A planetary research group at an institute needs a battery-driven, four-wheeled research rover for Mars-analogue campaigns in stony desert. The rover carries instruments beside people in suits and gloves. Between campaigns the group's own technicians move the sensors and add new ones with hand tools, far from a workshop.

The group brings its own sensors:
- a lidar with four M5 threads on an 80 mm circle
- a scanner with two M6 threads 68 mm apart
- cameras with 1/4-inch tripod threads
- satellite antennas with magnetic feet

The rover travels in a van.

| Need | Target or limit |
|---|---|
| Volume | 2 a year |
| Payload on the deck | 100 kg |
| Own mass | 300 kg at most |
| Length x width x height | 2.5 x 1.4 x 1.4 m at most |
| Top speed on the level | 8 km/h |
| Slope, laden | climb 15°, and hold there with the power off |
| Slope, laden, one wheel off the ground | climb 10° |
| Turning circle at the outer wheel | 5.5 m at most |
| Clear height, standing laden | 75 mm |
| Supply | 51.2 V nominal, never above 60 V |
| Traction power | 4 kW continuous |
| Field work on one charge | 4 h at a mean draw of 1 kW |
| Stone under one wheel | 2.2 kN upward |
| Hand against the support of a raised sensor | 200 N sideways |
| Surroundings | 0 to 40 °C, dust and splashes; electronics to IP54 |
| Emergency stop | ISO 13850, within reach from all four sides |
| Build cost without the group's sensors | €50,000 |

## Design

**1. What the slope and the stones ask**

My mass estimate is 341 kg, which is over the limit, so I size for 441 kg laden, or 4,326 N. I take rolling resistance as a tenth of the weight.
- 15° slope: 4,326 x (0.259 + 0.097) = 1,540 N. On 508 mm tyres that is 195 N m an axle.
- 10° with a wheel in the air: 1,177 N, or 299 N m in all.
- A wheel's mean share is 1.08 kN, so the stone's 2.2 kN is twice that.

**2. Turning in 5.5 m: steer both axles**

- Front steering alone, with the inner wheel at 30°, gives a 7.4 m circle on the 1,400 mm wheelbase.
- Skid steering must drag the tyres sideways: 0.7 x 4,326 N x 0.7 m = 2,120 N m. Over a 1.06 m track that is about 508 N m a side, 2.6 times the climbing torque.
- With both axles steered, the circle is 3.9 to 4.6 m. Turned the same way, they also let the rover move diagonally.

Each axle has a ball-screw actuator on a 140 mm lever, a bell crank and two tie rods. Turning a standing rear wheel takes about 0.7 x 1.3 kN x 99 mm = 90 N m; the 99 mm combine its 85 mm offset from the steering axis with half an assumed 100 mm tyre print. Two wheels ask about 1.4 kN of the 2 kN actuator when straight. The levers shorten towards lock, so lock must be tested.

**3. One motor an axle, fixed to the chassis**

Four hub motors would double the motors, controllers and brakes, and every motor cable would flex. The cost limit settles it: two motors, each driving a differential.

An 8.8 N m motor through a 5:1 bevel pair gives only about 42 N m. A 6:1 planetary stage ahead of it makes 30:1, and 8.8 x 30 x 0.92 = 243 N m. At 3,000 rpm the wheels turn at 100 rpm, or 9.6 km/h.

- **Wheel in the air:** an open differential would leave 243 N m against the 299 needed. Ten clutch faces pass 3,870 N x 10 x 21.5 mm x 0.14 = 116 N m to the gripping wheel.
- **Parking:** a 24 N m spring-applied brake gives 720 N m at the axle; 15° needs 142.
- **Half-shafts:** rated 450 N m, above the axle's 410 N m peak.

**4. Wheels that rise without the drive**

A beam axle would lift about 20 kg of motor and gears over each stone. Double wishbones leave the drive on the chassis. They give the lower ball joints 75 mm of travel, and the wheels slightly more.

The damper stands on one leg of the lower arm, 198 mm inboard of the ball joint. The wheel stands 85 mm outside that joint, which raises the joint's load to about 2.35 kN, with a lever of 205 mm along the leg. In 30 x 6 mm tube that is 2,350 x 205 / 2,307 mm³ = 209 MPa. The 25 x 2.5 mm tube used for the other legs would see 532 MPa, above S355's yield.

**5. A welded spine below, a deck that can be rebuilt above**

Four box sections and 8 mm laser-cut plates form a narrow spine. It is steel because 6061-T6 loses strength beside its welds. A fully welded deck would be lighter, but each campaign would mean new holes. The deck is therefore 40 mm slotted profile, 1,180 x 1,830 mm, screwed to eight pads. Posts and masts are the same profile. Steel plates on the corner posts hold the antennas' magnets.

**6. Power, dust and stops**

- Two 25.6 V, 100 Ah batteries in series hold 5.1 kWh. One hangs low on each side in a welded bay with a gasketed lid.
- Each bay's isolator sits in the series circuit, so either knob cuts everything.
- The electronics box stands on four rubber mounts. It has filtered vents, a fan and membrane cable entries.
- Traction cables are 25 mm² and run between the bays. Signal leads run under the deck and up the masts. Of the leads to the running gear, only the actuators' need slack.
- There is one stop button on each side of the rover.

**7. Making two a year**

Any mould or pattern would be shared by very few pieces, so nothing needs one.
- **Chassis and wishbones:** sawn tube, laser-cut plate and milled eyes, welded in a jig. Pivot holes are reamed in line afterwards, because welding moves them.
- **Knuckles and gear cases:** milled 6061; the cases are first bored on the lathe.
- **Drive housings, hubs and spacers:** turned, so each bearing seat shares a chucking with its register where it can.
- **Bays, box and brackets:** laser-cut and bent.
- **Steering sensor caps:** sintered nylon, since posts, ears and hood come in one piece.
- **Bought:** motors, brakes, ring gears, bevel sets, bearings, half-shafts, dampers, actuators, wheels, batteries and most electronics. The controller and encoder boards are made to my own drawings, and the differential's side gears are cut to order.

**Order of assembly**
1. Weld, ream, tap and coat the chassis and wishbones.
2. Fit cranks, actuators and angle sensors.
3. Build each drive on the bench, grease it and run it.
4. Lift it from below into the open slot of the nose bulkhead. Six M6 and two M10 screws hold it.
5. Add half-shafts, wishbones, dampers, tie rods and knuckles, then the belly plate.
6. Build the deck aside with its corner posts and lidar mast, square it, screw it down and hang the bays.
7. Add the rear mast, sensors, box and cables, then the wheels. Set toe and try the stops.

**Service in the field**
- A battery lifts out through its bay's lid. Two of the lid's screws lie at the electronics box's edge and need a short hex key.
- The box lid has four thumb screws.
- Two screws behind plugs in each motor cover release its brake for towing.
- The brackets of the scanner and the stereo cameras slide along the slots.

**Check against the brief**

| Target | Verdict |
|---|---|
| 2 a year | Met: no moulds or patterns |
| Payload 100 kg | To be tested |
| Mass 300 kg | Missed: about 341 kg, to be weighed; 41 kg must come out, first through a lighter 40 mm profile in the deck, whose stiffness and screwed joints then have to be worked out again |
| Size | Met: about 2.25 x 1.25 x 1.23 m, over scanner, stop buttons and lidar; up to 1.39 m wide over turned wheels |
| 8 km/h | Met: 9.6 |
| 15°, climb and hold | Met: 243 N m for 195; brake 720 for 142 |
| 10°, one wheel up | To be tested: 243 + 116 N m for 299, if the other axle's wheels both keep their grip |
| Turning circle 5.5 m | Met: 4.6 m at worst |
| Clear height 75 mm | To be tested: 85 under the lower ball joints' screws, less the tyres' squash; about 90 under the rear chassis, since 341 kg presses the springs some 7 mm below the drawn height |
| 51.2 V, below 60 V | Met in charging, at 58.4 V; to be tested with the motors braking on a full pack; the model has no brake resistor, so the controllers must cap the voltage or one must be added |
| 4 kW | Met at the motor controllers' input from 50 V up: 2 x 40 A x 51.2 V = 4.1 kW; for a lower pack voltage the current limits have to be worked out again within the pack's 100 A |
| 4 h at 1 kW | Not shown: 4.1 h at an assumed 80% discharge leaves 2%; capacity when cold and aged has to be worked out; to be tested at 0 °C |
| 2.2 kN on a wheel | To be tested: 209 MPa in the damper leg, below yield; the rest of the path is only partly worked out, and must be finished before release, with the fatigue of the saddle's welds |
| 200 N on a mast | To be tested at the foot joints; below 30 MPa in the profile. Fore and aft, a corner post's one M8 screw sees up to 200 N x 526 / 20 = 5.3 kN; the slot's lips have to be checked for it first |
| The group's sensors | Met: holes for four M5 on 80 mm and two M6 at 68 mm, 1/4-inch screws, steel plates for magnets |
| Temperature, IP54 | To be tested; the vents are the risk: behind their open slots are only foam mats, so they need louvred IP54 filters like the fan's. Heat in the sealed bays, where controllers and converter sit beside the batteries, isn't worked out yet for 40 °C |
| Stops | Placed on all four sides, but missed in height: 548 and 560 mm, where ISO 13850 gives 0.6 to 1.7 m; all four must be raised; function to be tested |
| €50,000 | Not costed; two motors, stock ring gears and stock profile serve it |

**Trade-offs I accept**
- The payload stands almost over the rear axle. It takes about 27 mm of the roughly 50 mm of bump travel there, the rover's excess mass takes about 7 mm more, and a rear wheel then carries up to 1.3 kN.
- In the tightest turn the outer wheels stand at 22° where about 18° would roll cleanly, so the tyres scrub. The linkage is a compromise with diagonal travel.
- Corner posts and the rear antenna head reach the lidar's level and shade part of its view.
- At full traction and full electronics load the pack gives 98 A of its 100 A.
- The box's bend reliefs keep square edges under coating and sealant.

The model that follows still has the heavier deck, the low stop buttons and the vents without louvres. These and the unfinished sums for the wheel's load path hold up the release for building. The deck alone won't save all 41 kg, and the batteries' 40 kg are needed for the 4 h, so I have a question for the group: may the rover weigh more than 300 kg, and if so, how much?

design.py (build123d, millimetres) builds the pieces and their assembly, and ends with product, the parts list, where each made piece names the folder of its shop programs. Its other words: bodies: what moves as one, the first standing still; joins: how the copies of a body hold; joints: a tree, each at 0 in the pose drawn; stops: copies that meet at the end of a range; loops: pins that close a linkage; couples: gears, screws, belts and cables; rolls: how it runs on the floor; springs: their two ends; cables: drawn only; order: each copy with the way it comes from, and how far; show: about six seconds of the product at work; along: threaded on before the wire is fixed; carries: the load of its use; yearly: how many are made in a year; spec: the ratings, loads, sizes and flows of such a product; drives: what moves each axis; tools: tool points with their payload. Part 1 of 5:

FILE: design.py
"""Off-road research rover: four driven wheels on double wishbones, both axles steered, under a deck of slotted profile."""

import math
from collections import defaultdict
from functools import cache

from build123d import *


# The nose points to -y, and +x is the rover's left. Both axles are alike, the rear one turned round.
# An axle's own sizes count y from its wheel centres toward the middle of the rover.

# ---- Standard parts
PITCH = {3: 0.5, 4: 0.7, 5: 0.8, 6: 1.0, 6.35: 1.27, 8: 1.25, 10: 1.5, 12: 1.75, 14: 2.0, 16: 2.0, 20: 1.5}
CLEAR = {3: 3.4, 4: 4.5, 5: 5.5, 6: 6.6, 8: 9, 10: 11, 12: 13.5, 16: 17.5}
TRIPOD, TRIPOD_SOCKET, CAMERA_SCREWS = 6.35, 5.5, (9.5, 44.5)  # 1/4-20 UNC, ISO 1222: each screw stands 4.5 out of its seat
CAP_HEAD = {3: (5.5, 2.5), 4: (7, 3), 5: (8.5, 4), 6: (10, 5), 8: (13, 6), 10: (16, 8), 12: (18, 10), 16: (24, 14)}  # ISO 4762: head, key
BUTTON_HEAD = {4: (7.6, 2.5), 5: (9.5, 3), 6: (10.5, 4), TRIPOD: (11.1, 4), 8: (14, 5)}  # ISO 7380: head, key
WASHER = {6: (18, 1.6), 8: (24, 2)}  # ISO 7093: it bridges the lips of a slot
CLINCH = {4: (7.9, 2, 5.4), 5: (8.7, 2, 6.4), 6: (11, 4, 8.75)}  # self-clinching nuts: body, height, hole
RIVET_NUT_HOLE, RIVET_NUT_HEAD = 7, 0.6  # M5
SUNK_HEAD = 2.24  # ISO 10642: head over thread
LOCK_NUT = {6: (10, 5.2, 7), 10: (16, 8.4, 11.4)}  # ISO 7040: flats, hexagon, height
THIN_NUT = {12: (18, 6), 16: (24, 8)}  # ISO 4035: flats, height
ROD_END = {12: (16, 12, 32, 22.23, 54, 33), 16: (21, 15, 42, 28.58, 66, 40)}  # ball width, eye width, head, ball, length, thread
FRONT_BEARING, REAR_BEARING = (17, 35, 10), (15, 32, 9)  # 6003, 6002
PINION_BEARING, CAGE_BEARING, HUB_BEARING = (25, 47, 15), (30, 47, 12), (30, 55, 32)  # 32005, 32906, double row
BALL_JOINT = (16, 32, 15)  # ISO 12240-1, series K: bore, outside, width; its ball is that of the M16 rod end
TAPERS = {PINION_BEARING: (11.5, 0.6, 16, 5.2, 19), CAGE_BEARING: (9, 0.3, 11, 4, 24)}  # cup's width, corner radius, raceway's angle, roller, rollers
PIVOT_BUSH, CRANK_BUSH = (16, 18, 17, 24), (20, 23, 16.5, 30)  # bore, outside, length, flange
ACTUATOR_BUSH, ACTUATOR_PIN_L = (12, 14, 12), 30  # bore, outside, length; the shoulder of an ISO 7379 screw
DISC_SPRING = (31.5, 16.3, 1.75, 1.93)  # DIN 2093 A: outside, bore, thickness, height as fitted; free it is 2.45 high
SEAL = (20, 35, 7)  # DIN 3760
POWER_CONNECTOR, SMALL_CONNECTOR = (40, 10, 18, 48, 100), (12, 5, 6, 15, 40)  # M40 and M12: coupling thread, its start and length; the plug's width and length
NEEDLES = (10, 14, 12)  # HK1012
SPLINE, CLUTCH_SPLINE = (16, 20, 4), (23, 28, 6)  # ISO 14, six splines: minor, major, width
KEY, KEY_SINK, KEY_RISE = 5, 3, 2.3  # DIN 6885
MAGNET_D, MAGNET_H = 6, 2.5  # magnetised across
TIGHT, SLIP, PLAY = 0.03, 0.05, 0.1  # press fit, pilot and running fit on the diameter; end play
WELD_PLAY = 0.3  # each side, between welded parts
SHIM = 0.5  # DIN 988, chosen to set the bevel pair's mesh
BEARING_FIT = 0.012  # k5 under an inner ring; N7 round an outer one in steel
ALLOY_FIT = 0.999  # of an outer ring's diameter, for a seat in aluminium: fitted warm, and tight up to 100 C
MOTOR_FIT = 0.025  # N7: the most that the small motor bearing bears, and tight in aluminium up to 80 C
PLANET_BORE, PIN_SEAT = NEEDLES[1] - 0.025, 8  # the cup takes its roundness from the bore
EDGE = 0.5  # lead-in on turned pieces

# ---- Wheels
WHEELBASE, TRACK = 1400, 1060
TYRE_D, TYRE_W = 508, 145
RIM_SEAT, RIM_FLANGE, RIM_W, RIM_OFFSET, RIM_PAD = 304, 339, 102, 20, 10  # 4J x 12
SPOKES, STUDS, STUD_PCD = 6, 4, 110
STUD_HOLE, STUD_KNURL = 10.2, 10.28  # the knurl of 10.5 bites 0.3 into its hole, and is drawn at its mean diameter
HUB_Z = TYRE_D / 2

# ---- Chassis
PLATE, LEVER = 8, 12  # steel plate
SPINE_W, SPINE_H, SPINE_R, SPINE_X, UPPER_WALL, LOWER_WALL = 40, 30, 3, 58, 3, 2
SPINE_LOW, SPINE_HIGH = 145, 342  # middles of the tubes
BULKHEAD_Y, BULKHEAD_FOOT, BULKHEAD_TOP, BRIDGE_Y = 112, 125, 415, 11
EAR = 18  # metal round a pivot
TOW_HOLE, TOW_AT = 16, (60, 378)  # for a shackle
RIB_L, RIB_LAP = 80, 18  # leads an actuator's thrust into the spine
TUBE_D, BRACE_WALL, LEG_WALL = 25, 2, 2.5
DAMPER_LEG_D, DAMPER_LEG_WALL = 30, 6
SHORT_BRACE_Y, SHORT_BRACE_ANGLE, LONG_BRACE_Y, LONG_BRACE_ANGLE = -20, 40, 250, 48
PAD_L, PAD_PITCH = 100, 66
BELLY_T, BELLY_L, BELLY_SCREWS_Y = 4, 1120, (-500, 0, 500)
SPINE_TOP, SPINE_UNDER, SPINE_OUT = SPINE_HIGH + SPINE_H / 2, SPINE_HIGH - SPINE_H / 2, SPINE_X + SPINE_W / 2
UPPER_SPINE_L, LOWER_SPINE_L = WHEELBASE + 2 * BULKHEAD_Y, WHEELBASE - 2 * (BULKHEAD_Y + PLATE)

# ---- Suspension
PIVOT_X, LOWER_PIVOT_Z, UPPER_PIVOT_Z, PIVOT_D = 100, 143, 342, 16
PIVOT_SPIGOT, PIVOT_PROUD = 12, 1  # a pin's shoulder is clamped to the inner plate; its nose end floats in a reamed hole
KING_X, BALL_RISE = 445, 135  # kingpin axis; ball joints above and below the hub
EYE_L, EYE_H, EYE_FACE = 36, 32, 18
APEX_X, APEX_L, APEX_H, APEX_W, APEX_TAPER, LEG_Y = 362, 44, 32, 66, 20, 17
HOUSING_BACK, HOUSING_R, HOUSING_H, HOUSING_LIP, HOUSING_WINDOW = 16, 22, 20, 28, 25  # the lower ball joint's
SAFETY_D, SAFETY_T, BALL_FACE = 33, 7, 20  # a washer that no eye can pass
DROOP, BUMP = -4.5, 8
DAMPER_Y, DAMPER_TOP, DAMPER_EYE, DAMPER_HOLE, CLEVIS_X = 60, (120, 441), 25.4, 10.2, 245
CLEVIS_L, CLEVIS_W, CLEVIS_H, CLEVIS_WALL, CLEVIS_PIN = 40, 34, 40, 4, 20
SADDLE_T, SADDLE_WEB, SADDLE_PITCH, SADDLE_SIDES, SADDLE_DROP = 5, 3, 24, (-21, 28), 6
DAMPER_D, DAMPER_TUBE, DAMPER_ROD, SPRING_D, SPRING_WIRE, SPRING_TURNS, SPRING_SEAT, SPRING_CAP = 40, 175, 12, 64, 10, 6, 70, 46
KNUCKLE_H, KNUCKLE_W, KNUCKLE_WAIST, KNUCKLE_EAR, KNUCKLE_EAR_W = 200, 76, 80, 26, 40
KNUCKLE_BACK, KNUCKLE_WEB, BEARING_FACE, KNUCKLE_THROAT = -16.5, 43, 81, 48  # outward from the kingpin axis
KNUCKLE_FACE = BEARING_FACE - 0.1  # the retainer nips the bearing
RETAINER_T, RETAINER_SCREWS, ARM_SCREWS = 4, (66, 44), (47, 69)
HUB_FLANGE_D, HUB_FLANGE_T, HUB_PILOT, HUB_SHOULDER, HUB_WINDOW, HUB_WINDOW_PCD = 134, 10, 58, 37.5, 25, 96
EYE_Y = BULKHEAD_Y - 1 - WELD_PLAY - EYE_L / 2
UPPER_EYE_Y = BRIDGE_Y - 1 - WELD_PLAY - EYE_L / 2
LOWER_BALL_Z, UPPER_BALL_Z = HUB_Z - BALL_RISE, HUB_Z + BALL_RISE
HUB_SEAT, HUB_BORE = BEARING_FACE - HUB_BEARING[2], HUB_BEARING[1] * ALLOY_FIT
HUB_FACE = TRACK / 2 + RIM_OFFSET - KING_X
KING_SPACER = BALL_RISE - KNUCKLE_H / 2 - ROD_END[16][0] / 2

# ---- Steering
TIE_OUT, TIE_IN, TIE_D, TIE_END = (425, 125, 330), (35, 162, 297), 20, 32
CRANK_Y, CRANK_Z, TILLER = 300, 312, 140
CRANK_HOUSING_D, CRANK_FLANGE_D, CRANK_PCD, CRANK_TOP, CRANK_END = 44, 76, 60, 395, 400.5
LUG_Y, ACTUATOR_STROKE, FORK_H, FORK_DEEP = 32, 120, 29.8, 30
# At lock the inner wheel stands at 30 degrees and the outer at 22. No tie rod comes nearer than 40 degrees to the line of its lever,
# so 2200 N against a tyre loads the actuator with about 2400 N at most.
LOCK, STOP_D, STOP_L = 23, 20, 20  # degrees of the bell crank, at which its stop meets a spine
STOP_R = (SPINE_X - SPINE_W / 2 - STOP_D / 2) / math.sin(math.radians(LOCK))
ARM_Z = HUB_Z + KNUCKLE_H / 2
TIE_L = round(math.dist(TIE_OUT, TIE_IN)) - 2 * TIE_END
ACTUATOR_L = WHEELBASE / 2 - LUG_Y - CRANK_Y
SEAT_TOP = SPINE_TOP + PLATE

# ---- Gear case and differential, along the axle from its middle; packed with grease and closed with flange sealant
AXLE_Z, CASE_SIZE, CASE_W, CASE_CORNER, CASE_BORE = 220, 188, 108, 38, 160
COVER_D, COVER_PCD, COVER_IN, COVER_T, COVER_OUT = 186, 173, 51, 8, 74
CASE_SCREWS, CASE_TIES = 64, 80
CAGE_D, CAGE_BORE, CAGE_HALF, CAGE_BACK, CAGE_PCD, CAGE_SHOULDER, CROSS_PIN = 92, 72, 26, 34, 82, 37, 12
CROSS_PIN_L, SPRING_PIN, CAGE_PIN_L = 90, 5, 50
CLUTCH_T, INNER_PLATES, INNER_PLATE_D, OUTER_PLATE_D, CLUTCH_WALL, PLATE_PLAY = 1.5, 5, 57, 71, 7.5, 0.25
DOWEL_D, DOWEL_HOLE, DOWEL_L, DOWEL_PCD, DOWELS = 6, 5.97, 24, 64, 6  # an undersize dowel reamer gives the press fit
THRUST_D, THRUST_BLOCK_D, SPIDER_BACK, SPIDER_SEAT = 44, 28, 32, 24
CROWN_FLANGE_D, CROWN_FLANGE_T, CROWN_PCD = 140, 8, 116
BEVEL_MODULE, CROWN_TEETH, PINION_TEETH, BEVEL_FACE, BEVEL_SHIFT = 2.5, 60, 12, 22, 0.35
DIFF_MODULE, SIDE_TEETH, SPIDER_TEETH, DIFF_FACE = 3, 18, 12, 11
STUB_END, STUB_SPLINE, STUB_PIN, INNER_JOINT_X = 97, 76, 87, 135
BELL_R, BELL_BORE_R, RACE_R, TRUNNION = 36, 30, 21, 10

# ---- Reducer and motor, outward from the axle toward the nose
FLANGE_D, FLANGE_PCD, REGISTER_D, PINION_SPIGOT = 160, 146, 130, 62
MOUNT_D, MOUNT_T, MOUNT_PCD, MOUNT_SPREAD, NECK_D, NECK_L = 188, 12, 174, 25, 134, 10  # the drive hangs by its neck in the bulkhead's slot
RING_FROM, RING_W, RING_PCD, PLANET_ROOM = 131, 10, 118, 106
PINION_SEAT, PINION_GAP, CARRIER_D, CARRIER_FACE = 82, 4, 82, 129.7
CARRIER_FLOOR, CLAMP_D, CLAMP_T = 124.1, 28, 5  # the washer that draws the pinion into its bearings
MODULE, SUN_TEETH, PLANET_TEETH, RING_TEETH, PLANETS, BACKLASH = 1, 20, 40, 100, 3, 0.1
TEETH_FROM, TEETH_W, PIN_HEAD, PIN_ROOT = 130, 12, 1.8, 0.5
MOTOR_D, MOTOR_FRONT, MOTOR_FLANGE, MOTOR_FLANGE_T, MOTOR_WALL, MOTOR_END, MOTOR_PCD = 134, 145, 147, 8, 158, 262, 124.5
POWER_SOCKET, POWER_THREAD, POWER_SEAT, POWER_SINK = 241, 25, 38, 3  # on a spot face
STATOR_D, STATOR_BORE, STACK_FROM, STACK_L, WINDING, ROTOR_BORE, AIR_GAP = 115, 87, 165.5, 55, 6.5, 72, 0.6
SHIELD_T, SHIELD_PILOT, SHAFT_D, SHAFT_END, BRAKE_D, BRAKE_L, BRAKE_PCD, BRAKE_BORE = 8, 2.5, 16, 306, 103, 42.8, 90, 14
RELEASE_PCD = 78  # two screws that draw the brake open by hand, behind plugs in the cover
HOLDER_D, HOLDER_L, HOLDER_SPIGOT = 12, 8, 7  # keeps the magnet clear of the steel shaft
ROTOR_KEY, BRAKE_KEY = (190, 25), (281, 16)  # middle, length
NOSE_D, NOSE_BORE, NOSE_FLOOR, NOSE_END = 116, 106, 324.5, 333
NOSE_SOCKETS, SOCKET_LEAN, SOCKET_SEAT, SOCKET_SINK = 318, 20, 18, 1  # for encoder and brake, on spot faces
ENCODER_D, ENCODER_SCREWS, ENCODER_GAP, BOARD_T = 40, 30, 2.9, 1.6
BRAKE_CLOCK = 30  # keeps its screws clear of the leads
PINION_END = PINION_SEAT + 2 * PINION_BEARING[2] + PINION_GAP
PLANET_R = MODULE * (SUN_TEETH + PLANET_TEETH) / 2
SHIELD_FACE, MAGNET_FACE = MOTOR_END + SHIELD_T, SHAFT_END + HOLDER_L
REAR_SEAT, COVER_FOOT, STACK_END = SHIELD_FACE - 0.5 - REAR_BEARING[2], SHIELD_FACE - SHIELD_PILOT, STACK_FROM + STACK_L

# ---- Deck: profile 40 with slot 8
CELL, SLOT_W, LIP, SLOT_DEEP, CORE, PROFILE_R, CORE_THREAD = 40, 8, 4.5, 12.2, 6.8, 4, 24
DECK_W, DECK_FRONT, DECK_REAR, DECK_TOP = 1180, -860, 970, 670
STRINGER_X, MAST_Y, MAST_H, LIDAR_MAST_H = 260, -30, 526, 480
COLUMN_FOOT, COLUMN_SCREWS_Z = 305, 390
BOOM_L, CAMERA_COLUMN_H, CAMERA_BAR_L, CAMERA_X = 220, 245, 250, 100
LAMP_X, LAMP_L, LAMP_SCREWS = 450, 96, 112
SHEET, SHEET_R, HEAD_T = 3, 4, 6  # gussets and bays; plates on the masts
BRACKET_T, BRACKET_R = 5, 8  # steel, for the sensors that stand out: 140 MPa under a knock of 200 N
CONNECTOR_T, KEY_HOLE = 2, 7  # a corner post's screw lies in the rail's slot and is turned from below
GUSSET, GUSSET_W, GUSSET_SCREW = 80, 38, 50
ANGLE_W, ANGLE_T, ANGLE_RIB, SLOT_PITCH = 38, 5, 3, 24  # cast corner brackets; two nuts in one slot
LIDAR_PIN_PCD, LIDAR_PIN_L = 32, 16  # pins in the mast's slots
ANTENNA_PLATE, ANTENNA_X, POST_PLATE = (300, 90), 95, 60
LIDAR_D, LIDAR_H, LIDAR_PCD = 103, 72, 80
BOOM_PLATE_L, BOOM_PLATE_H, BOOM_PLATE_SCREWS, CAMERA_COLUMN_OUT = 130, 125, ((20, 62), (20, 105), (62, 20), (105, 20)), 20
BRACKET_W, STEREO_RISE, STEREO_REACH, STEREO_FOOT, REAR_REACH, REAR_DROP = 44, 63, 30, 28, 115, 36
HANGER_Y, HANGER_DROP, HANGER_REACH, SCANNER_TILT, SCANNER_SCREWS, SCANNER_SOCKET = -1030, 72, 42, 20, 68, 110
STATION_X, STATION_Z, STATION, STATION_SCREWS = -160, 548, 80, 54
PAYLOAD_FROM, PAYLOAD_TO, CHARGER_AT = 300, 925, (-265, 545)
PAYLOAD_WINDOW, PAYLOAD_WINDOWS_Y = (80, 14), (410, 670, 810)  # they open the stringers' slots to the payload's bolts and lashing eyes
RAIL_X, DECK_UNDER, LOW_SLOT, HIGH_SLOT = DECK_W / 2 - CELL / 2, DECK_TOP - 2 * CELL, DECK_TOP - 1.5 * CELL, DECK_TOP - CELL / 2
FRONT_BEAM_Y, REAR_BEAM_Y, BEAM_L = DECK_FRONT + CELL / 2, DECK_REAR - CELL / 2, DECK_W - 2 * CELL
CROSS_BEAMS_Y = [end * (WHEELBASE / 2 - y) for end in (-1, 1) for y in (SHORT_BRACE_Y, LONG_BRACE_Y)]
PAD_Z = DECK_UNDER - PLATE
PAYLOAD_SCREWS = [(x, y) for x in (-RAIL_X, -STRINGER_X, 0, STRINGER_X, RAIL_X) for y in (PAYLOAD_FROM + CELL, PAYLOAD_TO - CELL)]

# ---- Electronics box, about the middle of its floor
BOX_W, BOX_L, BOX_H, BOX_Y, BOX_T, BOX_R, MOUNT_H = 590, 675, 230, -395, 2, 2, 15
LID_LIP, LID_GAP, LID_SCREW_X, LID_SCREW_DROP, GASKET_T, GASKET_W, GASKET_SET = 28, 0.3, 140, 18, 6, 12, 4
VENT_L, VENT_H, VENT_Y, VENTS_Z = 250, 16, -160, (30, 72)
MOUNT_Y, TRAY_T, EQUIPMENT_PLATE, WINDOW_RIM = 210, 6, (560, 460), 10
FAN, FAN_AT, FAN_SCREWS, FAN_FILTER_T = 80, (170, 130), 71.5, 10
ENTRY_W, ENTRY_PITCH, ENTRY_HOLE, BOX_WAYS, BAY_WAYS, BOX_ENTRIES_Y = 44, 20, 13.5, 16, 12, (-275, 280)
OUTLETS_X, RESET_D, RESET_Z, OUTLETS_Z = 250, 19, 160, {"Payload power socket": 110, "Payload data socket": 70}  # in the rear wall
BOARD, BOARD_SCREWS, BOARD_AT, STANDOFF_D, STANDOFF_L = (140, 90), (130, 80), (150, 150), 4.2, 12
BOARD_PLUGS = {"supply": (-52, -37), "computer": (-34, -37), "actuators": (-16, -37), "left drive": (16, -37), "right drive": (34, -37), "stop relay": (52, -37),
               "front angle": (-46, 37), "rear angle": (-20, 37), "left lamp": (16, 37), "right lamp": (34, 37), "fan": (52, 37)}
BOARD_HOLES = [(a * BOARD_SCREWS[0] / 2, b * BOARD_SCREWS[1] / 2) for a in (-1, 0, 1) for b in (-1, 1)]
PLUG_H = 7  # JST XH
FOOT, FOOT_T = 14, 2.5  # flanges of the bought units
BOX_UNITS = {"Computer": ((260, 190, 85), (-110, -70)), "Network switch": ((140, 80, 30), (160, -120)), "Radio": ((130, 80, 35), (-160, 140)),
             "Inertial unit": ((58, 58, 23), (-5, 140)), "Safety relay": ((110, 45, 90), (170, 10)), "Fuse block": ((190, 45, 40), (0, -200))}  # size, place
BOX_Z = DECK_TOP + MOUNT_H

# ---- Side bays, about their middle; the right one is the left one turned round
BAY_Y, BAY_L, BAY_FLOOR, BAY_TOP, BAY_MID, PANEL_TOP = -100, 500, 305, 635, 413, 628
BAY_LID_W, BAY_LAND, BAY_WINDOW, BAY_GASKET_T, BAY_GASKET_SET = 252, 16, (220, 452), 3, 2
HOOD_STEP, HOOD_LEDGE = 546, 586  # the hood steps down round the side rail
BAY_HANGERS_Y, PANEL_SCREWS_Z, PANEL_HOLE, BUTTON_Z, ISOLATOR_Z = 190, (385, 550), 22.3, 560, 490
BATTERY, BATTERY_AT, TERMINALS, TERMINAL_H, STRAP_GROOVE = (190, 345, 245), (BAY_MID, -62), 275, 16, 4
HOLD_DOWN_W, HOLD_DOWN_PITCH, HOLD_DOWN_ROD = 30, 197, 270
INVERTER, INVERTER_AT, BAY_ENTRY_AT, BAY_GLAND_AT, BAY_GLAND = (180, 130, 50), (BAY_MID, 490), (150, 470), (210, 578), 32
BAY_UNITS = {"Contactor": ((66, 55, 70), (351, 185)), "Main fuse": ((96, 40, 35), (460, 185)), "Converter": ((190, 80, 60), (BAY_MID, 185))}
CHARGER = (200, 130, 45)
BAY_IN, BAY_OUT = STRINGER_X + CELL / 2 + SHEET, DECK_W / 2
PANEL_SCREWS_Y = BAY_L / 2 - 21

X, Y, Z = Vector(1, 0, 0), Vector(0, 1, 0), Vector(0, 0, 1)
UP, DOWN = (Align.CENTER, Align.CENTER, Align.MIN), (Align.CENTER, Align.CENTER, Align.MAX)
CUT = Mode.SUBTRACT


# ======== Features that many pieces share

def sin(degrees):
    return math.sin(math.radians(degrees))


def cos(degrees):
    return math.cos(math.radians(degrees))


def tan(degrees):
    return math.tan(math.radians(degrees))


def circle_of(diameter, count, start=0.0):
    return [(diameter / 2 * cos(start + k * 360 / count), diameter / 2 * sin(start + k * 360 / count)) for k in range(count)]


def corners_of(width, height):
    return [(a * width / 2, b * height / 2) for a in (-1, 1) for b in (-1, 1)]


def mirrored(half):
    """A whole outline from its right half."""
    return [*half, *[(-x, *rest) for x, *rest in reversed(half)]]


def pose(origin, z=Z, x=None):
    z = Vector(z).normalized()
    x = Vector(x) if x is not None else (X if abs(z.X) < 0.9 else Y)
    return Location(Plane(origin=origin, x_dir=x - z * x.dot(z), z_dir=z))


def outline(points, radius=0.0):
    """A face through corners (x, y) or (x, y, radius)."""
    with BuildSketch() as face:
        area = sum(a[0] * b[1] - b[0] * a[1] for a, b in zip(points, [*points[1:], points[0]]))
        Polygon(*[p[:2] for p in (points if area > 0 else points[::-1])], align=None)
        for x, y, *own in points:
            if own[0] if own else radius:
                fillet(face.vertices().sort_by_distance((x, y, 0))[0], own[0] if own else radius)
    return face.sketch


def half_section(points):
    return Plane.XZ * outline(points)


def stepped(outside, inside=(), edge=EDGE):
    """Half section of a turned piece from its steps (diameter, from, to), with a lead-in on every outer corner."""
    inside = inside or [(0, outside[0][1], outside[-1][2])]
    ring = [(d / 2, z) for d, *ends in outside for z in ends] + [(d / 2, z) for d, *ends in inside for z in ends][::-1]
    points = []
    for before, here, after in zip([ring[-1], *ring], ring, [*ring[1:], ring[0]]):
        a, b = Vector(before) - Vector(here), Vector(after) - Vector(here)
        if edge and here[0] and b.cross(a).Z > 0 and min(a.length, b.length) > 2.4 * edge:
            points += [tuple(Vector(here) + way.normalized() * edge)[:2] for way in (a, b)]
        else:
            points.append(here)
    return half_section(points)


def hole(d, depth):
    """Down from the current locations."""
    Cylinder(d / 2, depth, align=DOWN, mode=CUT)


def core_drill(d):
    return round(d - PITCH[d] + 0.01, 1)


def tapped(d, depth):
    """A blind thread, drilled two and a half pitches deeper."""
    hole(d, depth)
    hole(core_drill(d), depth + 2.5 * PITCH[d])


def countersunk(d, depth):
    hole(CLEAR[d], depth)
    Cone(0, SUNK_HEAD * d / 2, SUNK_HEAD * d / 2, align=DOWN, mode=CUT)


def seat_hole(d, depth):
    """With a lead-in, for what is pushed or pressed into it."""
    hole(d, depth)
    Cone(d / 2 - EDGE, d / 2 + EDGE, 2 * EDGE, align=DOWN, mode=CUT)


def on_level(points, z, down=False):
    """Locations on the face at z, for holes that go down into it, or up from below."""
    return Locations(*[pose((x, y, z), -Z if down else Z) for x, y in points])


def hexagon(flats, z=0.0):
    with BuildSketch(Plane.XY.offset(z)) as face:
        RegularPolygon(flats / 2, 6, major_radius=False)
    return face.sketch


def spline_section(z, play=0.0, spline=SPLINE):
    minor, major, width = (size + play for size in spline)
    with BuildSketch(Plane.XY.offset(z)) as face:
        for turn in (0, 60, 120):
            Rectangle(2 * major, width, rotation=turn)
        Circle(major / 2, mode=Mode.INTERSECT)
        Circle(minor / 2)
    return face.sketch


def half_tooth(module, teeth, radius, thick):
    """Half the angle that an involute tooth takes at a radius, when it is so thick on the pitch circle."""
    pitch, involute = module * teeth / 2, lambda angle: math.tan(angle) - angle
    return math.degrees(thick / (2 * pitch) + involute(math.radians(20)) - involute(math.acos(min(pitch * cos(20) / radius, 1))))


def gear_section(teeth, z, tip=1.0, root=1.25, backlash=BACKLASH):
    """Involute spur teeth, the first along x."""
    pitch = MODULE * teeth / 2
    low, high = pitch - root * MODULE, pitch + tip * MODULE
    start = max(low, pitch * cos(20))
    flank = [(r, half_tooth(MODULE, teeth, r, math.pi * MODULE / 2 - backlash)) for r in (start, (start + high) / 2, high)]
    at = lambda r, angle: Vector(r * cos(angle), r * sin(angle), z)
    edges, step = [], 360 / teeth
    for turn in (k * step for k in range(teeth)):
        for side in (-1, 1):
            edges.append(Edge.make_three_point_arc(*[at(r, turn + side * a) for r, a in flank]))
            if start > low:
                edges.append(Edge.make_line(at(low, turn + side * flank[0][1]), at(start, turn + side * flank[0][1])))
        edges.append(Edge.make_three_point_arc(*[at(high, turn + side * flank[2][1]) for side in (-1, 0, 1)]))
        edges.append(Edge.make_three_point_arc(at(low, turn + flank[0][1]), at(low, turn + step / 2), at(low, turn + step - flank[0][1])))
    return Face(Wire(edges))


def bevel_teeth(module, teeth, mate, face, shift):
    """Straight bevel teeth about z, with the cone's apex at the origin, and the root cone's toe and heel as (r, z)."""
    cone, reach = math.atan2(teeth, mate), module * math.hypot(teeth, mate) / 2
    back, toe = reach * math.tan(cone), 1 - face / reach
    thick = module * (math.pi / 2 + 2 * shift * tan(20) - 0.06)
    at = lambda rise, across: Vector(reach * math.sin(cone) + rise * math.cos(cone), across, reach * math.cos(cone) - rise * math.sin(cone))
    low, high = module * (shift - 1.3), module * (shift + 0.95)
    start = max(low + 0.2, back * (cos(20) - 1))
    flank = [(back + rise, half_tooth(module, 2 * back / module, back + rise, thick)) for rise in (start, (start + high) / 2, high)]
    left, right = ([at(r * cos(a) - back, side * r * sin(a)) for r, a in flank] for side in (-1, 1))
    foot = [at(low - 1, point.Y) for point in (left[0], right[0])]
    ends = [Wire([Edge.make_line(foot[0] * k, left[0] * k), Edge.make_three_point_arc(*[p * k for p in left]), Edge.make_line(left[2] * k, right[2] * k),
                  Edge.make_three_point_arc(*[p * k for p in right[::-1]]), Edge.make_line(right[0] * k, foot[1] * k), Edge.make_line(foot[1] * k, foot[0] * k)]) for k in (toe + 0.005, 0.995)]
    tooth, heel = Solid.make_loft(ends, ruled=True), at(low, 0)
    return [tooth.rotate(Axis.Z, k * 360 / teeth) for k in range(teeth)], (heel.X * toe, heel.Z * toe), (heel.X, heel.Z)


def profile_corners(cells):
    """Outline (x, y, radius) and hollows of the slotted profile, one or two cells wide, without its cores."""
    half, floor = CELL / 2, CELL / 2 - SLOT_DEEP
    slot = mirrored([(SLOT_W / 2, half), (SLOT_W / 2, half - LIP), (10, half - LIP), (10, 12.5), (4.5, floor)])
    shift = (cells - 1) * half
    side = [*[(y + shift, -x) for x, y in slot], (half + shift, half, PROFILE_R), *[(x + at, y) for at in sorted({shift, -shift}, reverse=True) for x, y in slot], (-half - shift, half, PROFILE_R)]
    hollows = [[(a * (shift + x), b * y) for x, y in ((13, 13), (17.5, 13), (17.5, 16), (16, 17.5), (13, 17.5))] for a in (-1, 1) for b in (-1, 1)]
    if cells == 2:
        hollows.append(mirrored([(7, -17), (7, -11), (12.2, -4.5), (12.2, 4.5), (7, 11), (7, 17)]))
    return [*side, *[(-x, -y, *r) for x, y, *r in side]], hollows


def cores_of(cells):
    return [((k - (cells - 1) / 2) * CELL, 0) for k in range(cells)]


@cache
def profile_section(cells):
    rim, hollows = profile_corners(cells)
    with BuildSketch() as section:
        add(outline(rim))
        for hollow in hollows:
            add(outline(hollow), mode=CUT)
        with Locations(*cores_of(cells)):
            Circle(CORE / 2, mode=CUT)
    return section.sketch


def tapped_cores(cells, *ends):
    """M8 in the cores, at the end z = 0 or the far one."""
    for z in ends:
        with on_level(cores_of(cells), z, down=not z):
            hole(8, CORE_THREAD)


def cross_holes(places, d=8):
    """Through a profile's 40 side, at (x, z)."""
    with Locations(*[pose((x, CELL / 2, z), Y) for x, z in places]):
        hole(CLEAR[d], CELL)


def mitred_tube(wall, length, mitre, d=TUBE_D):
    """Round tube along z between two parallel cuts."""
    with BuildPart() as tube:
        with Locations((0, 0, length / 2)):
            Cylinder(d / 2, length + 4 * d)
            Cylinder(d / 2 - wall, length + 4 * d, mode=CUT)
        cut = Vector(-sin(mitre), 0, cos(mitre))
        split(bisect_by=Plane((0, 0, 0), z_dir=cut), keep=Keep.TOP)
        split(bisect_by=Plane((0, 0, length), z_dir=cut), keep=Keep.BOTTOM)
    return tube.part


def fold(width, leg, t, r, angle=90):
    """A bend and the flat leg beyond it. It starts from a sheet's edge along x (sheet at y < 0, z from 0 to t) and rises."""
    with BuildPart() as folded:
        edge = Plane.XZ * Pos(0, t / 2) * Face.make_rect(width, t)
        revolve(edge, axis=Axis((0, 0, t + r), X), revolution_arc=angle)
        with Locations(beyond(t, r, angle)):
            Box(width, leg, t, align=(Align.CENTER, Align.MIN, Align.MIN))
    return folded.part


def beyond(t, r, angle=90, leg=0.0):
    """The frame of fold(), carried round its bend and along its leg."""
    return Pos(0, 0, t + r) * Rot(angle, 0, 0) * Pos(0, leg, -t - r)


def over(t):
    """Turns the frame of fold() over, for a bend the other way."""
    return Pos(0, 0, t) * Rot(0, 180, 0)


def pan(width, length, height, t, r):
    """An open box folded from one sheet, to its outside sizes; the walls meet at the corners."""
    inset = t + r
    with BuildPart() as box:
        Box(width - 2 * inset, length - 2 * inset, t, align=UP)
        for turn, along, out, wing in ((0, width, length, inset - 0.2), (90, length, width, r - 0.2)):
            for edge in (Rot(0, 0, turn + half) * Pos(0, out / 2 - inset) for half in (0, 180)):
                with Locations(edge):
                    add(fold(along - 2 * inset, height - inset, t, r))
                with Locations(edge * beyond(t, r, leg=t)):
                    Box(along - 2 * inset + 2 * wing, height - inset - t, t, align=(Align.CENTER, Align.MIN, Align.MIN))
    return box.part


def entry_size(ways):
    return ways / 2 * ENTRY_PITCH + 10, ENTRY_W


def entry_places(ways):
    return [((k - (ways / 2 - 1) / 2) * ENTRY_PITCH, y) for k in range(ways // 2) for y in (-ENTRY_PITCH / 2, ENTRY_PITCH / 2)]


def feet_of(size, at=(0, 0)):
    """Screw places of a bought unit with a flange at each end; wide ones have four."""
    rows = (-size[1] / 2 + 15, size[1] / 2 - 15) if size[1] > 100 else (0,)
    return [(at[0] + side * (size[0] + FOOT) / 2, at[1] + y) for side in (-1, 1) for y in rows]


# ======== Chassis: plates lie flat here, with y for the height above the floor

def spine_section(wall):
    with BuildSketch() as section:
        RectangleRounded(SPINE_W, SPINE_H, SPINE_R)
        add(outline(mirrored([(SPINE_W / 2 - wall, wall - SPINE_H / 2), (SPINE_W / 2 - wall, SPINE_H / 2 - wall)]), SPINE_R - wall), mode=CUT)
    return section.sketch


def make_upper_spine():
    with BuildPart() as tube:
        extrude(spine_section(UPPER_WALL), amount=UPPER_SPINE_L / 2, both=True)
    return tube.part


def make_lower_spine():
    with BuildPart() as tube:
        extrude(spine_section(LOWER_WALL), amount=LOWER_SPINE_L / 2, both=True)
        with Locations(*[pose((0, -SPINE_H / 2, z), -Y) for z in BELLY_SCREWS_Y]):
            hole(RIVET_NUT_HOLE, LOWER_WALL)
    return tube.part


LOWER_EAR = [(PIVOT_X + EAR, BULKHEAD_FOOT, EAR - 1), (PIVOT_X + EAR, LOWER_PIVOT_Z + EAR, EAR)]
UPPER_EAR = [(PIVOT_X + EAR, UPPER_PIVOT_Z - EAR, EAR - 1), (PIVOT_X + EAR, UPPER_PIVOT_Z + EAR, EAR)]
MOUNT_SCREWS = [(side * MOUNT_PCD / 2 * cos(turn), MOUNT_PCD / 2 * sin(turn)) for side in (-1, 1) for turn in (-MOUNT_SPREAD, 0, MOUNT_SPREAD)]


def make_nose_bulkhead():
    waist, slot = MOUNT_PCD / 2 + 12, NECK_D + 2 * WELD_PLAY
    with BuildPart() as plate:
        with BuildSketch():
            add(outline(mirrored([*LOWER_EAR, (waist, AXLE_Z - 30, 30), (waist, AXLE_Z + 75, 30), *UPPER_EAR, (CELL + 5, BULKHEAD_TOP, 15)])))
            with Locations((0, AXLE_Z)):
                Circle(slot / 2, mode=CUT)
                Rectangle(slot, AXLE_Z, align=(Align.CENTER, Align.MAX), mode=CUT)
            with Locations(*[(x, AXLE_Z + y) for x, y in MOUNT_SCREWS]):
                Circle(CLEAR[6] / 2, mode=CUT)
            with Locations(*mirrored([TOW_AT])):
                Circle(TOW_HOLE / 2, mode=CUT)
        extrude(amount=PLATE)
        with on_level(mirrored([(PIVOT_X, LOWER_PIVOT_Z), (PIVOT_X, UPPER_PIVOT_Z)]), PLATE):
            seat_hole(PIVOT_D + SLIP, PLATE)
        with on_level([(x, COLUMN_SCREWS_Z) for x, _ in cores_of(2)], PLATE):
            hole(8, PLATE)
    return plate.part


def make_inner_bulkhead():
    with BuildPart() as plate:
        extrude(outline(mirrored([*LOWER_EAR, (SPINE_OUT, AXLE_Z, 30), (SPINE_OUT, SPINE_UNDER)])), amount=PLATE)
        with BuildSketch():
            with Locations(*mirrored([(SPINE_OUT / 2 + 1, AXLE_Z + 20)])):
                RectangleRounded(36, 120, 10)
        extrude(amount=PLATE, mode=CUT)
        with on_level([(side * PIVOT_X, LOWER_PIVOT_Z) for side in (-1, 1)], PLATE):
            hole(PIVOT_SPIGOT + SLIP, PLATE)
        with on_level([(0, AXLE_Z + side * CASE_TIES / 2) for side in (-1, 1)], PLATE):
            hole(CLEAR[10], PLATE)
    return plate.part


def make_pivot_bridge():
    with BuildPart() as plate:
        extrude(outline(mirrored([(SPINE_OUT + 0.2, SPINE_TOP), (SPINE_OUT + 0.2, UPPER_PIVOT_Z - EAR), *UPPER_EAR, (SPINE_OUT, SPINE_TOP + 32, 20)])), amount=PLATE)
        with on_level([(side * PIVOT_X, UPPER_PIVOT_Z) for side in (-1, 1)], PLATE):
            hole(PIVOT_SPIGOT + SLIP, PLATE)
    return plate.part


def make_damper_tower():
    x, z = DAMPER_TOP
    with BuildPart() as plate:
        extrude(outline(mirrored([(SPINE_OUT, SPINE_TOP), (x + EAR, z - 9, EAR), (x + EAR, z + EAR, EAR - 1), (x - 25, z + EAR, 20), (SPINE_W, SPINE_TOP + 50, 30)])), amount=PLATE)
        with on_level([(-x, z), (x, z)], PLATE):
            hole(DAMPER_HOLE, PLATE)
    return plate.part


TOOLING_HOLES = mirrored([(125, 280)])


def make_centre_bulkhead():
    foot, wing = SPINE_LOW + SPINE_H / 2, TILLER + 30
    with BuildPart() as plate:
        extrude(outline(mirrored([(SPINE_OUT, foot), (wing, CRANK_Z - 20, 10), (wing, SPINE_HIGH, 10), (SPINE_OUT + 0.2, SPINE_HIGH), (SPINE_OUT + 0.2, SPINE_UNDER)])), amount=PLATE)
        extrude(outline(mirrored([(45, foot + 30), (100, CRANK_Z - 20)]), 15), amount=PLATE, mode=CUT)
        with on_level(TOOLING_HOLES, PLATE):
            hole(CLEAR[8], PLATE)
    return plate.part


def make_actuator_lug():
    with BuildPart() as lug:
        extrude(outline(mirrored([(20, PLATE / 2), (16, LUG_Y + 16, 14)])), amount=LEVER)
        with on_level([(0, LUG_Y)], LEVER):
            seat_hole(ACTUATOR_BUSH[1], LEVER)
    return lug.part


def make_lug_rib():  # it lies behind the lug and laps under the spine
    tip, root = TILLER + 16, PLATE / 2
    with BuildPart() as rib:
        extrude(outline([(SPINE_OUT - RIB_LAP, -root), (tip, -root), (tip, -root - PLATE, 3), (SPINE_OUT, -root - RIB_L, 3), (SPINE_OUT - RIB_LAP, -root - RIB_L, 3)]), amount=PLATE)
    return rib.part


def make_crank_seat():
    with BuildPart() as plate:
        extrude(outline(mirrored([(SPINE_X + 10, -45), (SPINE_X + 10, 45)]), 8), amount=PLATE)
        with on_level([(0, 0)], PLATE):
            hole(CRANK_HOUSING_D + 0.3, PLATE)
        with on_level(circle_of(CRANK_PCD, 4, 45), PLATE):
            hole(6, PLATE)
    return plate.part


SHORT_BRACE_L = (PAD_Z - SPINE_TOP) / sin(SHORT_BRACE_ANGLE)
LONG_BRACE_L = (PAD_Z - SPINE_LOW - SPINE_H / 2) / sin(LONG_BRACE_ANGLE)
SHORT_PAD_X, LONG_PAD_X = SPINE_X + SHORT_BRACE_L * cos(SHORT_BRACE_ANGLE), SPINE_X + LONG_BRACE_L * cos(LONG_BRACE_ANGLE)


def make_short_brace():
    return mitred_tube(BRACE_WALL, SHORT_BRACE_L, SHORT_BRACE_ANGLE - 90)


def make_long_brace():
    return mitred_tube(BRACE_WALL, LONG_BRACE_L, LONG_BRACE_ANGLE - 90)


def make_deck_pad():
    with BuildPart() as pad:
        with BuildSketch():
            RectangleRounded(PAD_L, CELL, 6)
        extrude(amount=PLATE)
        with on_level(circle_of(PAD_PITCH, 2), PLATE):
            hole(8, PLATE)
        with on_level([(0, 0)], PLATE):
            hole(7, PLATE)  # vents the brace
    return pad.part


def make_belly_plate():  # z = 0 lies against the rivet nuts
    with BuildPart() as plate:
        with BuildSketch():
            RectangleRounded(2 * SPINE_OUT, BELLY_L, 12)
        extrude(amount=BELLY_T)
        with on_level([(side * SPINE_X, y) for side in (-1, 1) for y in BELLY_SCREWS_Y], BELLY_T):
            countersunk(5, BELLY_T)
    return plate.part


# ======== Wishbones, knuckles and hubs

def leg_run(eye_y, apex_y, pivot_z, ball_z):
    """From the face of an eye to the back of the apex."""
    return Vector(APEX_X - PIVOT_X - EYE_FACE, apex_y - eye_y, ball_z - pivot_z)


LOWER_LEG = leg_run(EYE_Y, LEG_Y, LOWER_PIVOT_Z, LOWER_BALL_Z)
UPPER_LONG_LEG = leg_run(-EYE_Y, -LEG_Y, UPPER_PIVOT_Z, UPPER_BALL_Z)
UPPER_SHORT_LEG = leg_run(UPPER_EYE_Y, LEG_Y, UPPER_PIVOT_Z, UPPER_BALL_Z)


def make_lower_leg():
    return mitred_tube(LEG_WALL, LOWER_LEG.length, -LOWER_LEG.get_angle(X))


def make_damper_leg():
    return mitred_tube(DAMPER_LEG_WALL, LOWER_LEG.length, -LOWER_LEG.get_angle(X), DAMPER_LEG_D)


def make_upper_long_leg():
    return mitred_tube(LEG_WALL, UPPER_LONG_LEG.length, -UPPER_LONG_LEG.get_angle(X))


def make_upper_short_leg():
    return mitred_tube(LEG_WALL, UPPER_SHORT_LEG.length, -UPPER_SHORT_LEG.get_angle(X))


def make_arm_eye():
    with BuildPart() as eye:
        with BuildSketch():
            Circle(EYE_H / 2)
            Rectangle(EYE_FACE, EYE_H, align=(Align.MIN, Align.CENTER))
        extrude(amount=EYE_L / 2, both=True)
        with Locations(pose((0, 0, EYE_L / 2)), pose((0, 0, -EYE_L / 2), -Z)):
            seat_hole(PIVOT_BUSH[1], EYE_L)
    return eye.part


def make_arm_apex():  # the legs land on x = 0
    with BuildPart() as apex:
        tip = APEX_W / 2 - APEX_L * tan(APEX_TAPER)
        extrude(outline([(0, -APEX_W / 2), (APEX_L, -tip), (APEX_L, tip), (0, APEX_W / 2)]), amount=APEX_H / 2, both=True)
        with Locations(pose((APEX_L, 0, 0), X)):
            tapped(16, 30)
    return apex.part


HOUSING_L, BALL_SEAT = KING_X - APEX_X, BALL_JOINT[1] - TIGHT


def housing_outline():
    with BuildSketch() as face:
        add(outline([(-HOUSING_L, -APEX_W / 2), (HOUSING_R, -HOUSING_R + 2, HOUSING_R - 2), (HOUSING_R, HOUSING_R - 2, HOUSING_R - 2), (-HOUSING_L, APEX_W / 2)]))
    return face.sketch


def make_ball_housing():  # about the lower ball, which the wheel's load draws up against the lip
    with BuildPart() as housing:
        extrude(housing_outline(), amount=APEX_H / 2, both=True)
        for way in (1, -1):
            with Locations(pose((HOUSING_BACK - HOUSING_L, 0, way * HOUSING_H / 2), Z * way)):
                Box(2 * HOUSING_L, APEX_W, APEX_H, align=(Align.MIN, Align.CENTER, Align.MIN), mode=CUT)
        with on_level([(0, 0)], -HOUSING_H / 2, down=True):
            seat_hole(BALL_SEAT, (HOUSING_H + BALL_JOINT[2]) / 2)
            hole(HOUSING_LIP, HOUSING_H)
        with on_level([(-HOUSING_L / 2, 0)], HOUSING_H / 2):
            hole(HOUSING_WINDOW, HOUSING_H)
    return housing.part


def make_clevis_saddle():  # square to the damper leg, with the clevis on its top edge
    (near, far), r = SADDLE_SIDES, DAMPER_LEG_D / 2
    top = r + SADDLE_WEB
    with BuildPart() as saddle:
        with BuildSketch():
            add(outline([(near, -SADDLE_DROP), (-near, -SADDLE_DROP), (far, top - SADDLE_DROP), (far, top), (near, top)]))
            Circle(r, mode=CUT)
            Rectangle(2 * r, top, align=(Align.CENTER, Align.MAX), mode=CUT)
        extrude(amount=SADDLE_T / 2, both=True)
    return saddle.part


def make_damper_clevis():  # a length of channel along z, open to +y
    with BuildPart() as clevis:
        with BuildSketch():
            Rectangle(CLEVIS_W, CLEVIS_H, align=(Align.CENTER, Align.MIN))
            with Locations((0, CLEVIS_WALL)):
                Rectangle(CLEVIS_W - 2 * CLEVIS_WALL, CLEVIS_H, align=(Align.CENTER, Align.MIN), mode=CUT)
        extrude(amount=CLEVIS_L / 2, both=True)
        with Locations(pose((CLEVIS_W / 2, CLEVIS_PIN, 0), X)):
            hole(DAMPER_HOLE, CLEVIS_W)
    return clevis.part


LOWER_PIN_L, UPPER_PIN_L = 2 * BULKHEAD_Y + PLATE + PIVOT_PROUD, BULKHEAD_Y + BRIDGE_Y + PLATE + PIVOT_PROUD  # from the shoulder


def pivot_pin(length):
    """Its shoulder is z = 0; the spigot ends short of the plate's far face."""
    spigot = EDGE - PLATE
    with BuildPart() as pin:
        revolve(stepped([(PIVOT_SPIGOT, spigot, 0), (PIVOT_D, 0, length)]), axis=Axis.Z)
        with Locations(pose((0, 0, spigot), -Z), pose((0, 0, length))):
            tapped(8, 23)
    return pin.part


def make_lower_pivot_pin():
    return pivot_pin(LOWER_PIN_L)


def make_upper_pivot_pin():
    return pivot_pin(UPPER_PIN_L)


KNUCKLE_OUTLINE = mirrored([(KNUCKLE_WAIST / 2, -KNUCKLE_W / 2, 30), (KNUCKLE_H / 2, -KNUCKLE_EAR_W / 2, 4), (KNUCKLE_H / 2, KNUCKLE_EAR_W / 2, 4), (KNUCKLE_WAIST / 2, KNUCKLE_W / 2, 30)])


def make_knuckle():  # x is the kingpin axis, z the wheel's
    with BuildPart() as knuckle:
        extrude(Plane.XY.offset(KNUCKLE_BACK) * outline(KNUCKLE_OUTLINE), amount=KNUCKLE_FACE - KNUCKLE_BACK)
        with Locations((0, 0, KNUCKLE_WEB)):
            Box(KNUCKLE_H - 2 * KNUCKLE_EAR, 2 * KNUCKLE_W, KNUCKLE_H, align=DOWN, mode=CUT)
        revolve(half_section([(0, KNUCKLE_WEB), (KNUCKLE_THROAT / 2, KNUCKLE_WEB), (KNUCKLE_THROAT / 2, HUB_SEAT), (HUB_BORE / 2, HUB_SEAT), (HUB_BORE / 2, KNUCKLE_FACE - EDGE),
                              (HUB_BORE / 2 + EDGE, KNUCKLE_FACE), (0, KNUCKLE_FACE)]), axis=Axis.Z, mode=CUT)
        with on_level(corners_of(*RETAINER_SCREWS), KNUCKLE_FACE):
            tapped(6, 14)
        with Locations(*[pose((side * KNUCKLE_H / 2, 0, 0), X * side) for side in (-1, 1)]):
            hole(16, KNUCKLE_EAR)
        with Locations(*[pose((KNUCKLE_H / 2, 0, z), X) for z in ARM_SCREWS]):
            tapped(10, 20.5)
    return knuckle.part


def make_bearing_retainer():
    with BuildPart() as plate:
        with BuildSketch():
            RectangleRounded(RETAINER_SCREWS[0] + 20, RETAINER_SCREWS[1] + 24, 12)
            Circle(KNUCKLE_THROAT / 2, mode=CUT)
            with Locations(*corners_of(*RETAINER_SCREWS)):
                Circle(CLEAR[6] / 2, mode=CUT)
        extrude(amount=RETAINER_T)
    return plate.part


def make_wheel_hub():  # z counts from the kingpin axis
    back, front = HUB_SEAT + 1, HUB_FACE + 10
    with BuildPart() as hub:
        revolve(stepped([(HUB_BEARING[0] + BEARING_FIT, back, BEARING_FACE), (HUB_SHOULDER, BEARING_FACE, HUB_FACE - HUB_FLANGE_T), (HUB_FLANGE_D, HUB_FACE - HUB_FLANGE_T, HUB_FACE), (HUB_PILOT, HUB_FACE, front)],
                        [(SPLINE[0] + SLIP, back, HUB_FACE), (44, HUB_FACE, front)]), axis=Axis.Z)
        extrude(spline_section(back, SLIP), amount=HUB_FACE - back, mode=CUT)
        with on_level(circle_of(STUD_PCD, STUDS), HUB_FACE):
            hole(STUD_HOLE, HUB_FLANGE_T)
        with on_level(circle_of(HUB_WINDOW_PCD, STUDS, 180 / STUDS), HUB_FACE):
            hole(HUB_WINDOW, HUB_FLANGE_T)
    return hub.part


def king_spacer(length):
    with BuildPart() as spacer:
        revolve(half_section([(8.25, 0), (15, 0), (15, 3), (BALL_FACE / 2, length - 4), (BALL_FACE / 2, length), (8.25, length)]), axis=Axis.Z)
    return spacer.part


def make_lower_king_spacer():
    return king_spacer(KING_SPACER)


def make_upper_king_spacer():  # it stands on the steering arm
    return king_spacer(KING_SPACER - LEVER)


def make_safety_washer():  # z = 0 lies under the screw's head
    with BuildPart() as washer:
        revolve(half_section([(8.25, 0), (SAFETY_D / 2, 0), (SAFETY_D / 2, 1.5), (BALL_FACE / 2, SAFETY_T), (8.25, SAFETY_T)]), axis=Axis.Z)
    return washer.part


# ======== Steering

def make_steering_arm():  # about the kingpin axis, whose bolt clamps it too
    x, y = TIE_OUT[0] - KING_X, TIE_OUT[1]
    near, far = ARM_SCREWS
    with BuildPart() as arm:
        extrude(outline([(-21, -21, 18), (far + 14, -21, 10), (far + 14, 14, 20), (22, 44, 40), (x + 16, y + 17, 15), (x - 19, y + 17, 15), (-21, 30, 60)]), amount=LEVER)
        with on_level([(0, 0)], LEVER):
            hole(CLEAR[16], LEVER)
        with on_level([(near, 0), (far, 0)], LEVER):
            hole(CLEAR[10], LEVER)
        with on_level([(x, y)], LEVER):
            hole(12, LEVER)
    return arm.part


def make_tie_rod():
    with BuildPart() as rod:
        Cylinder(TIE_D / 2, TIE_L, align=UP)
        with Locations(pose((0, 0, 0), -Z), pose((0, 0, TIE_L))):
            tapped(12, 26)
    return rod.part


OUTER_SPACER_L, INNER_SPACER_L = ARM_Z - TIE_OUT[2] - ROD_END[12][0] / 2, CRANK_Z - TIE_IN[2] - ROD_END[12][0] / 2

def tie_spacer(length):
    with BuildPart() as spacer:
        revolve(half_section([(6.2, 0), (11, 0), (11, length / 4), (7.8, length - 0.5), (7.8, length), (6.2, length)]), axis=Axis.Z)
    return spacer.part


def make_outer_tie_spacer():
    return tie_spacer(OUTER_SPACER_L)


def make_inner_tie_spacer():
    return tie_spacer(INNER_SPACER_L)


def make_bell_crank():  # about its shaft
    x, y = TIE_IN[0], TIE_IN[1] - CRANK_Y
    head = mirrored([(21, y + 45, 30), (x + 17, y + 14, 14), (x + 17, y - 17, 14)])[::-1]
    with BuildPart() as crank:
        extrude(outline([*head, (23, -24, 22), (TILLER + 17, -15, 14), (TILLER + 17, 15, 14), (-24, 26, 22)]), amount=LEVER)
        for places, d in (([(-x, y), (x, y)], 12), ([(0, -STOP_R)], 10)):
            with on_level(places, LEVER):
                hole(d, LEVER)
        with on_level([(TILLER, 0)], LEVER):
            seat_hole(ACTUATOR_BUSH[1], LEVER)
        with on_level([(0, 0)], 0, down=True):
            seat_hole(CRANK_BUSH[0], LEVER)
    return crank.part


def make_steering_stop():  # it stands on the bell crank, between the spines
    with BuildPart() as stop:
        revolve(stepped([(STOP_D, 0, STOP_L)], [(10.2, 0, STOP_L)]), axis=Axis.Z)
    return stop.part


def stroke_at(turn):
    """How far the actuator has run out when the bell crank stands at this angle."""
    return math.hypot(TILLER * (1 - cos(turn)), ACTUATOR_L - TILLER * sin(turn)) - ACTUATOR_L


CRANK_FOOT = CRANK_Z + LEVER + PLAY + 1.5
CLIP_Z, CLIP_GROOVE = CRANK_TOP + 1.5 + PLAY, (19, 1.3)  # DIN 471, 20 x 1.2


def make_crank_shaft():  # z is the height above the floor
    d = CRANK_BUSH[0]
    with BuildPart() as shaft:
        revolve(stepped([(28, CRANK_Z - 5, CRANK_Z), (d + TIGHT, CRANK_Z, CRANK_Z + LEVER), (d - TIGHT, CRANK_Z + LEVER, CRANK_END)]), axis=Axis.Z)
        revolve(stepped([(d + 1, CLIP_Z, CLIP_Z + CLIP_GROOVE[1])], [(CLIP_GROOVE[0], CLIP_Z, CLIP_Z + CLIP_GROOVE[1])], 0), axis=Axis.Z, mode=CUT)
        with on_level([(0, 0)], CRANK_END):
            hole(MAGNET_D + SLIP, MAGNET_H)
    return shaft.part


def make_crank_housing():  # z is the height above the floor
    top = SEAT_TOP + PLATE
    with BuildPart() as housing:
        revolve(stepped([(CRANK_HOUSING_D, CRANK_FOOT, SEAT_TOP), (CRANK_FLANGE_D, SEAT_TOP, top), (CRANK_HOUSING_D, top, CRANK_TOP)], [(CRANK_BUSH[1], CRANK_FOOT, CRANK_TOP)]), axis=Axis.Z)
        with on_level(circle_of(CRANK_PCD, 4, 45), top):
            hole(CLEAR[6], PLATE)
        with on_level(circle_of(CRANK_PCD, 2), top):
            hole(4, PLATE)
    return housing.part


CAP_BOARD = CRANK_END + ENCODER_GAP + BOARD_T - SEAT_TOP - PLATE
CAP_EAR = 4


def make_sensor_cap():  # stands on the crank housing's flange
    roof, bore = CAP_BOARD + 7, CRANK_HOUSING_D + 0.6
    with BuildPart() as cap:
        with BuildSketch():
            SlotCenterToCenter(CRANK_PCD, 12)
        extrude(amount=CAP_EAR)
        Cylinder(bore / 2 + 2.2, roof + 2.5, align=UP)
        fillet(cap.edges().group_by(Axis.Z)[-1], 2)
        Cylinder(bore / 2, roof, align=UP, mode=CUT)
        with on_level(circle_of(ENCODER_SCREWS, 2), CAP_BOARD):
            Cylinder(3.5, roof - CAP_BOARD, align=UP)
            Cylinder(1.15, roof - CAP_BOARD, align=UP, mode=CUT)
        with on_level(circle_of(CRANK_PCD, 2), CAP_EAR):
            hole(CLEAR[4], CAP_EAR)
        with Locations(pose((0, bore / 2 + 3, CAP_BOARD - 3), Y)):
            hole(6, 6)  # the lead
    return cap.part


def make_encoder_board():
    with BuildPart() as board:
        with BuildSketch():
            Circle(ENCODER_D / 2)
            with Locations(*circle_of(ENCODER_SCREWS, 2)):
                Circle(1.6, mode=CUT)
        extrude(amount=BOARD_T)
    return board.part


# ======== Gear case and differential: z lies along the axle, x toward the nose

CASE_OUTLINE = mirrored([(CASE_SIZE / 2 - CASE_CORNER, -CASE_SIZE / 2, 12), (CASE_SIZE / 2, CASE_CORNER - CASE_SIZE / 2, 12),
                         (CASE_SIZE / 2, CASE_SIZE / 2 - CASE_CORNER, 12), (CASE_SIZE / 2 - CASE_CORNER, CASE_SIZE / 2, 12)])
COVER_SCREWS = circle_of(COVER_PCD, 8, 22.5)


def make_gear_case():
    half = CASE_SIZE / 2
    with BuildPart() as case:
        extrude(outline(CASE_OUTLINE), amount=CASE_W / 2, both=True)
        Cylinder(CASE_BORE / 2, CASE_W, mode=CUT)
        chamfer(case.edges().filter_by(GeomType.CIRCLE).group_by(SortBy.RADIUS)[-1], EDGE)
        for side in (-1, 1):
            with on_level(COVER_SCREWS, side * CASE_W / 2, down=side < 0):
                tapped(6, 14)
        with Locations(pose((half, 0, 0), X)):
            hole(PINION_SPIGOT, half / 2)
        with Locations(*[pose((half, y, z), X) for y, z in corners_of(CASE_SCREWS, CASE_SCREWS)]):
            tapped(8, 14)
        with Locations(*[pose((-half, side * CASE_TIES / 2, 0), -X) for side in (-1, 1)]):
            tapped(10, 16.5)
        with Locations(pose((0, -half, 0), -Y)):
            hole(12, half / 2)  # filler and breather
    return case.part


CAGE_SEAT = COVER_IN + SHIM + CAGE_BEARING[2]  # the shims also leave the taper rollers 0.03 of end play


def make_side_cover():
    flange, wall = CASE_W / 2 + COVER_T, CAGE_SEAT + 2
    with BuildPart() as cover:
        revolve(stepped([(CASE_BORE - PLAY, COVER_IN, CASE_W / 2), (COVER_D, CASE_W / 2, flange), (72, flange, COVER_OUT)],
                        [(CAGE_BEARING[1] * ALLOY_FIT, COVER_IN, CAGE_SEAT), (42, CAGE_SEAT, wall), (29, wall, COVER_OUT - SEAL[2]), (SEAL[1], COVER_OUT - SEAL[2], COVER_OUT)]), axis=Axis.Z)
        with on_level(COVER_SCREWS, flange):
            hole(CLEAR[6], COVER_T)
    return cover.part


CAGE_END = CAGE_SEAT + EDGE
CAGE_SCREWS, CAGE_PINS = circle_of(CAGE_PCD, 6, 30), circle_of(CAGE_PCD, 2)  # the pins hold the cross shaft and key the lid to the cup
CLUTCH_FLOOR, CLUTCH_HUB = CAGE_HALF + (2 * INNER_PLATES + 1) * CLUTCH_T, CAGE_HALF + 2 * INNER_PLATES * CLUTCH_T
CUP_BACK, CLUTCH_DOWELS = CLUTCH_FLOOR + CLUTCH_WALL, circle_of(DOWEL_PCD, DOWELS, 30)


def make_differential_cup():
    with BuildPart() as cup:
        revolve(stepped([(CAGE_BEARING[0] + BEARING_FIT, -CAGE_END, -COVER_IN), (CAGE_SHOULDER, -COVER_IN, -CUP_BACK), (CAGE_D - 0.5, -CUP_BACK, CAGE_HALF)],
                        [(SPLINE[1] + PLAY, -CAGE_END, -CLUTCH_FLOOR), (CAGE_BORE, -CLUTCH_FLOOR, CAGE_HALF)]), axis=Axis.Z)
        with on_level(CLUTCH_DOWELS, -CUP_BACK, down=True):
            seat_hole(DOWEL_HOLE, CLUTCH_WALL)
        with on_level(CAGE_SCREWS, CAGE_HALF):
            tapped(6, 11)
        with on_level(CAGE_PINS, CAGE_HALF):
            hole(SPRING_PIN, CAGE_HALF + CUP_BACK)
        with Locations(pose((CAGE_D / 2, 0, 0), X)):
            hole(CROSS_PIN, CAGE_D)
    return cup.part
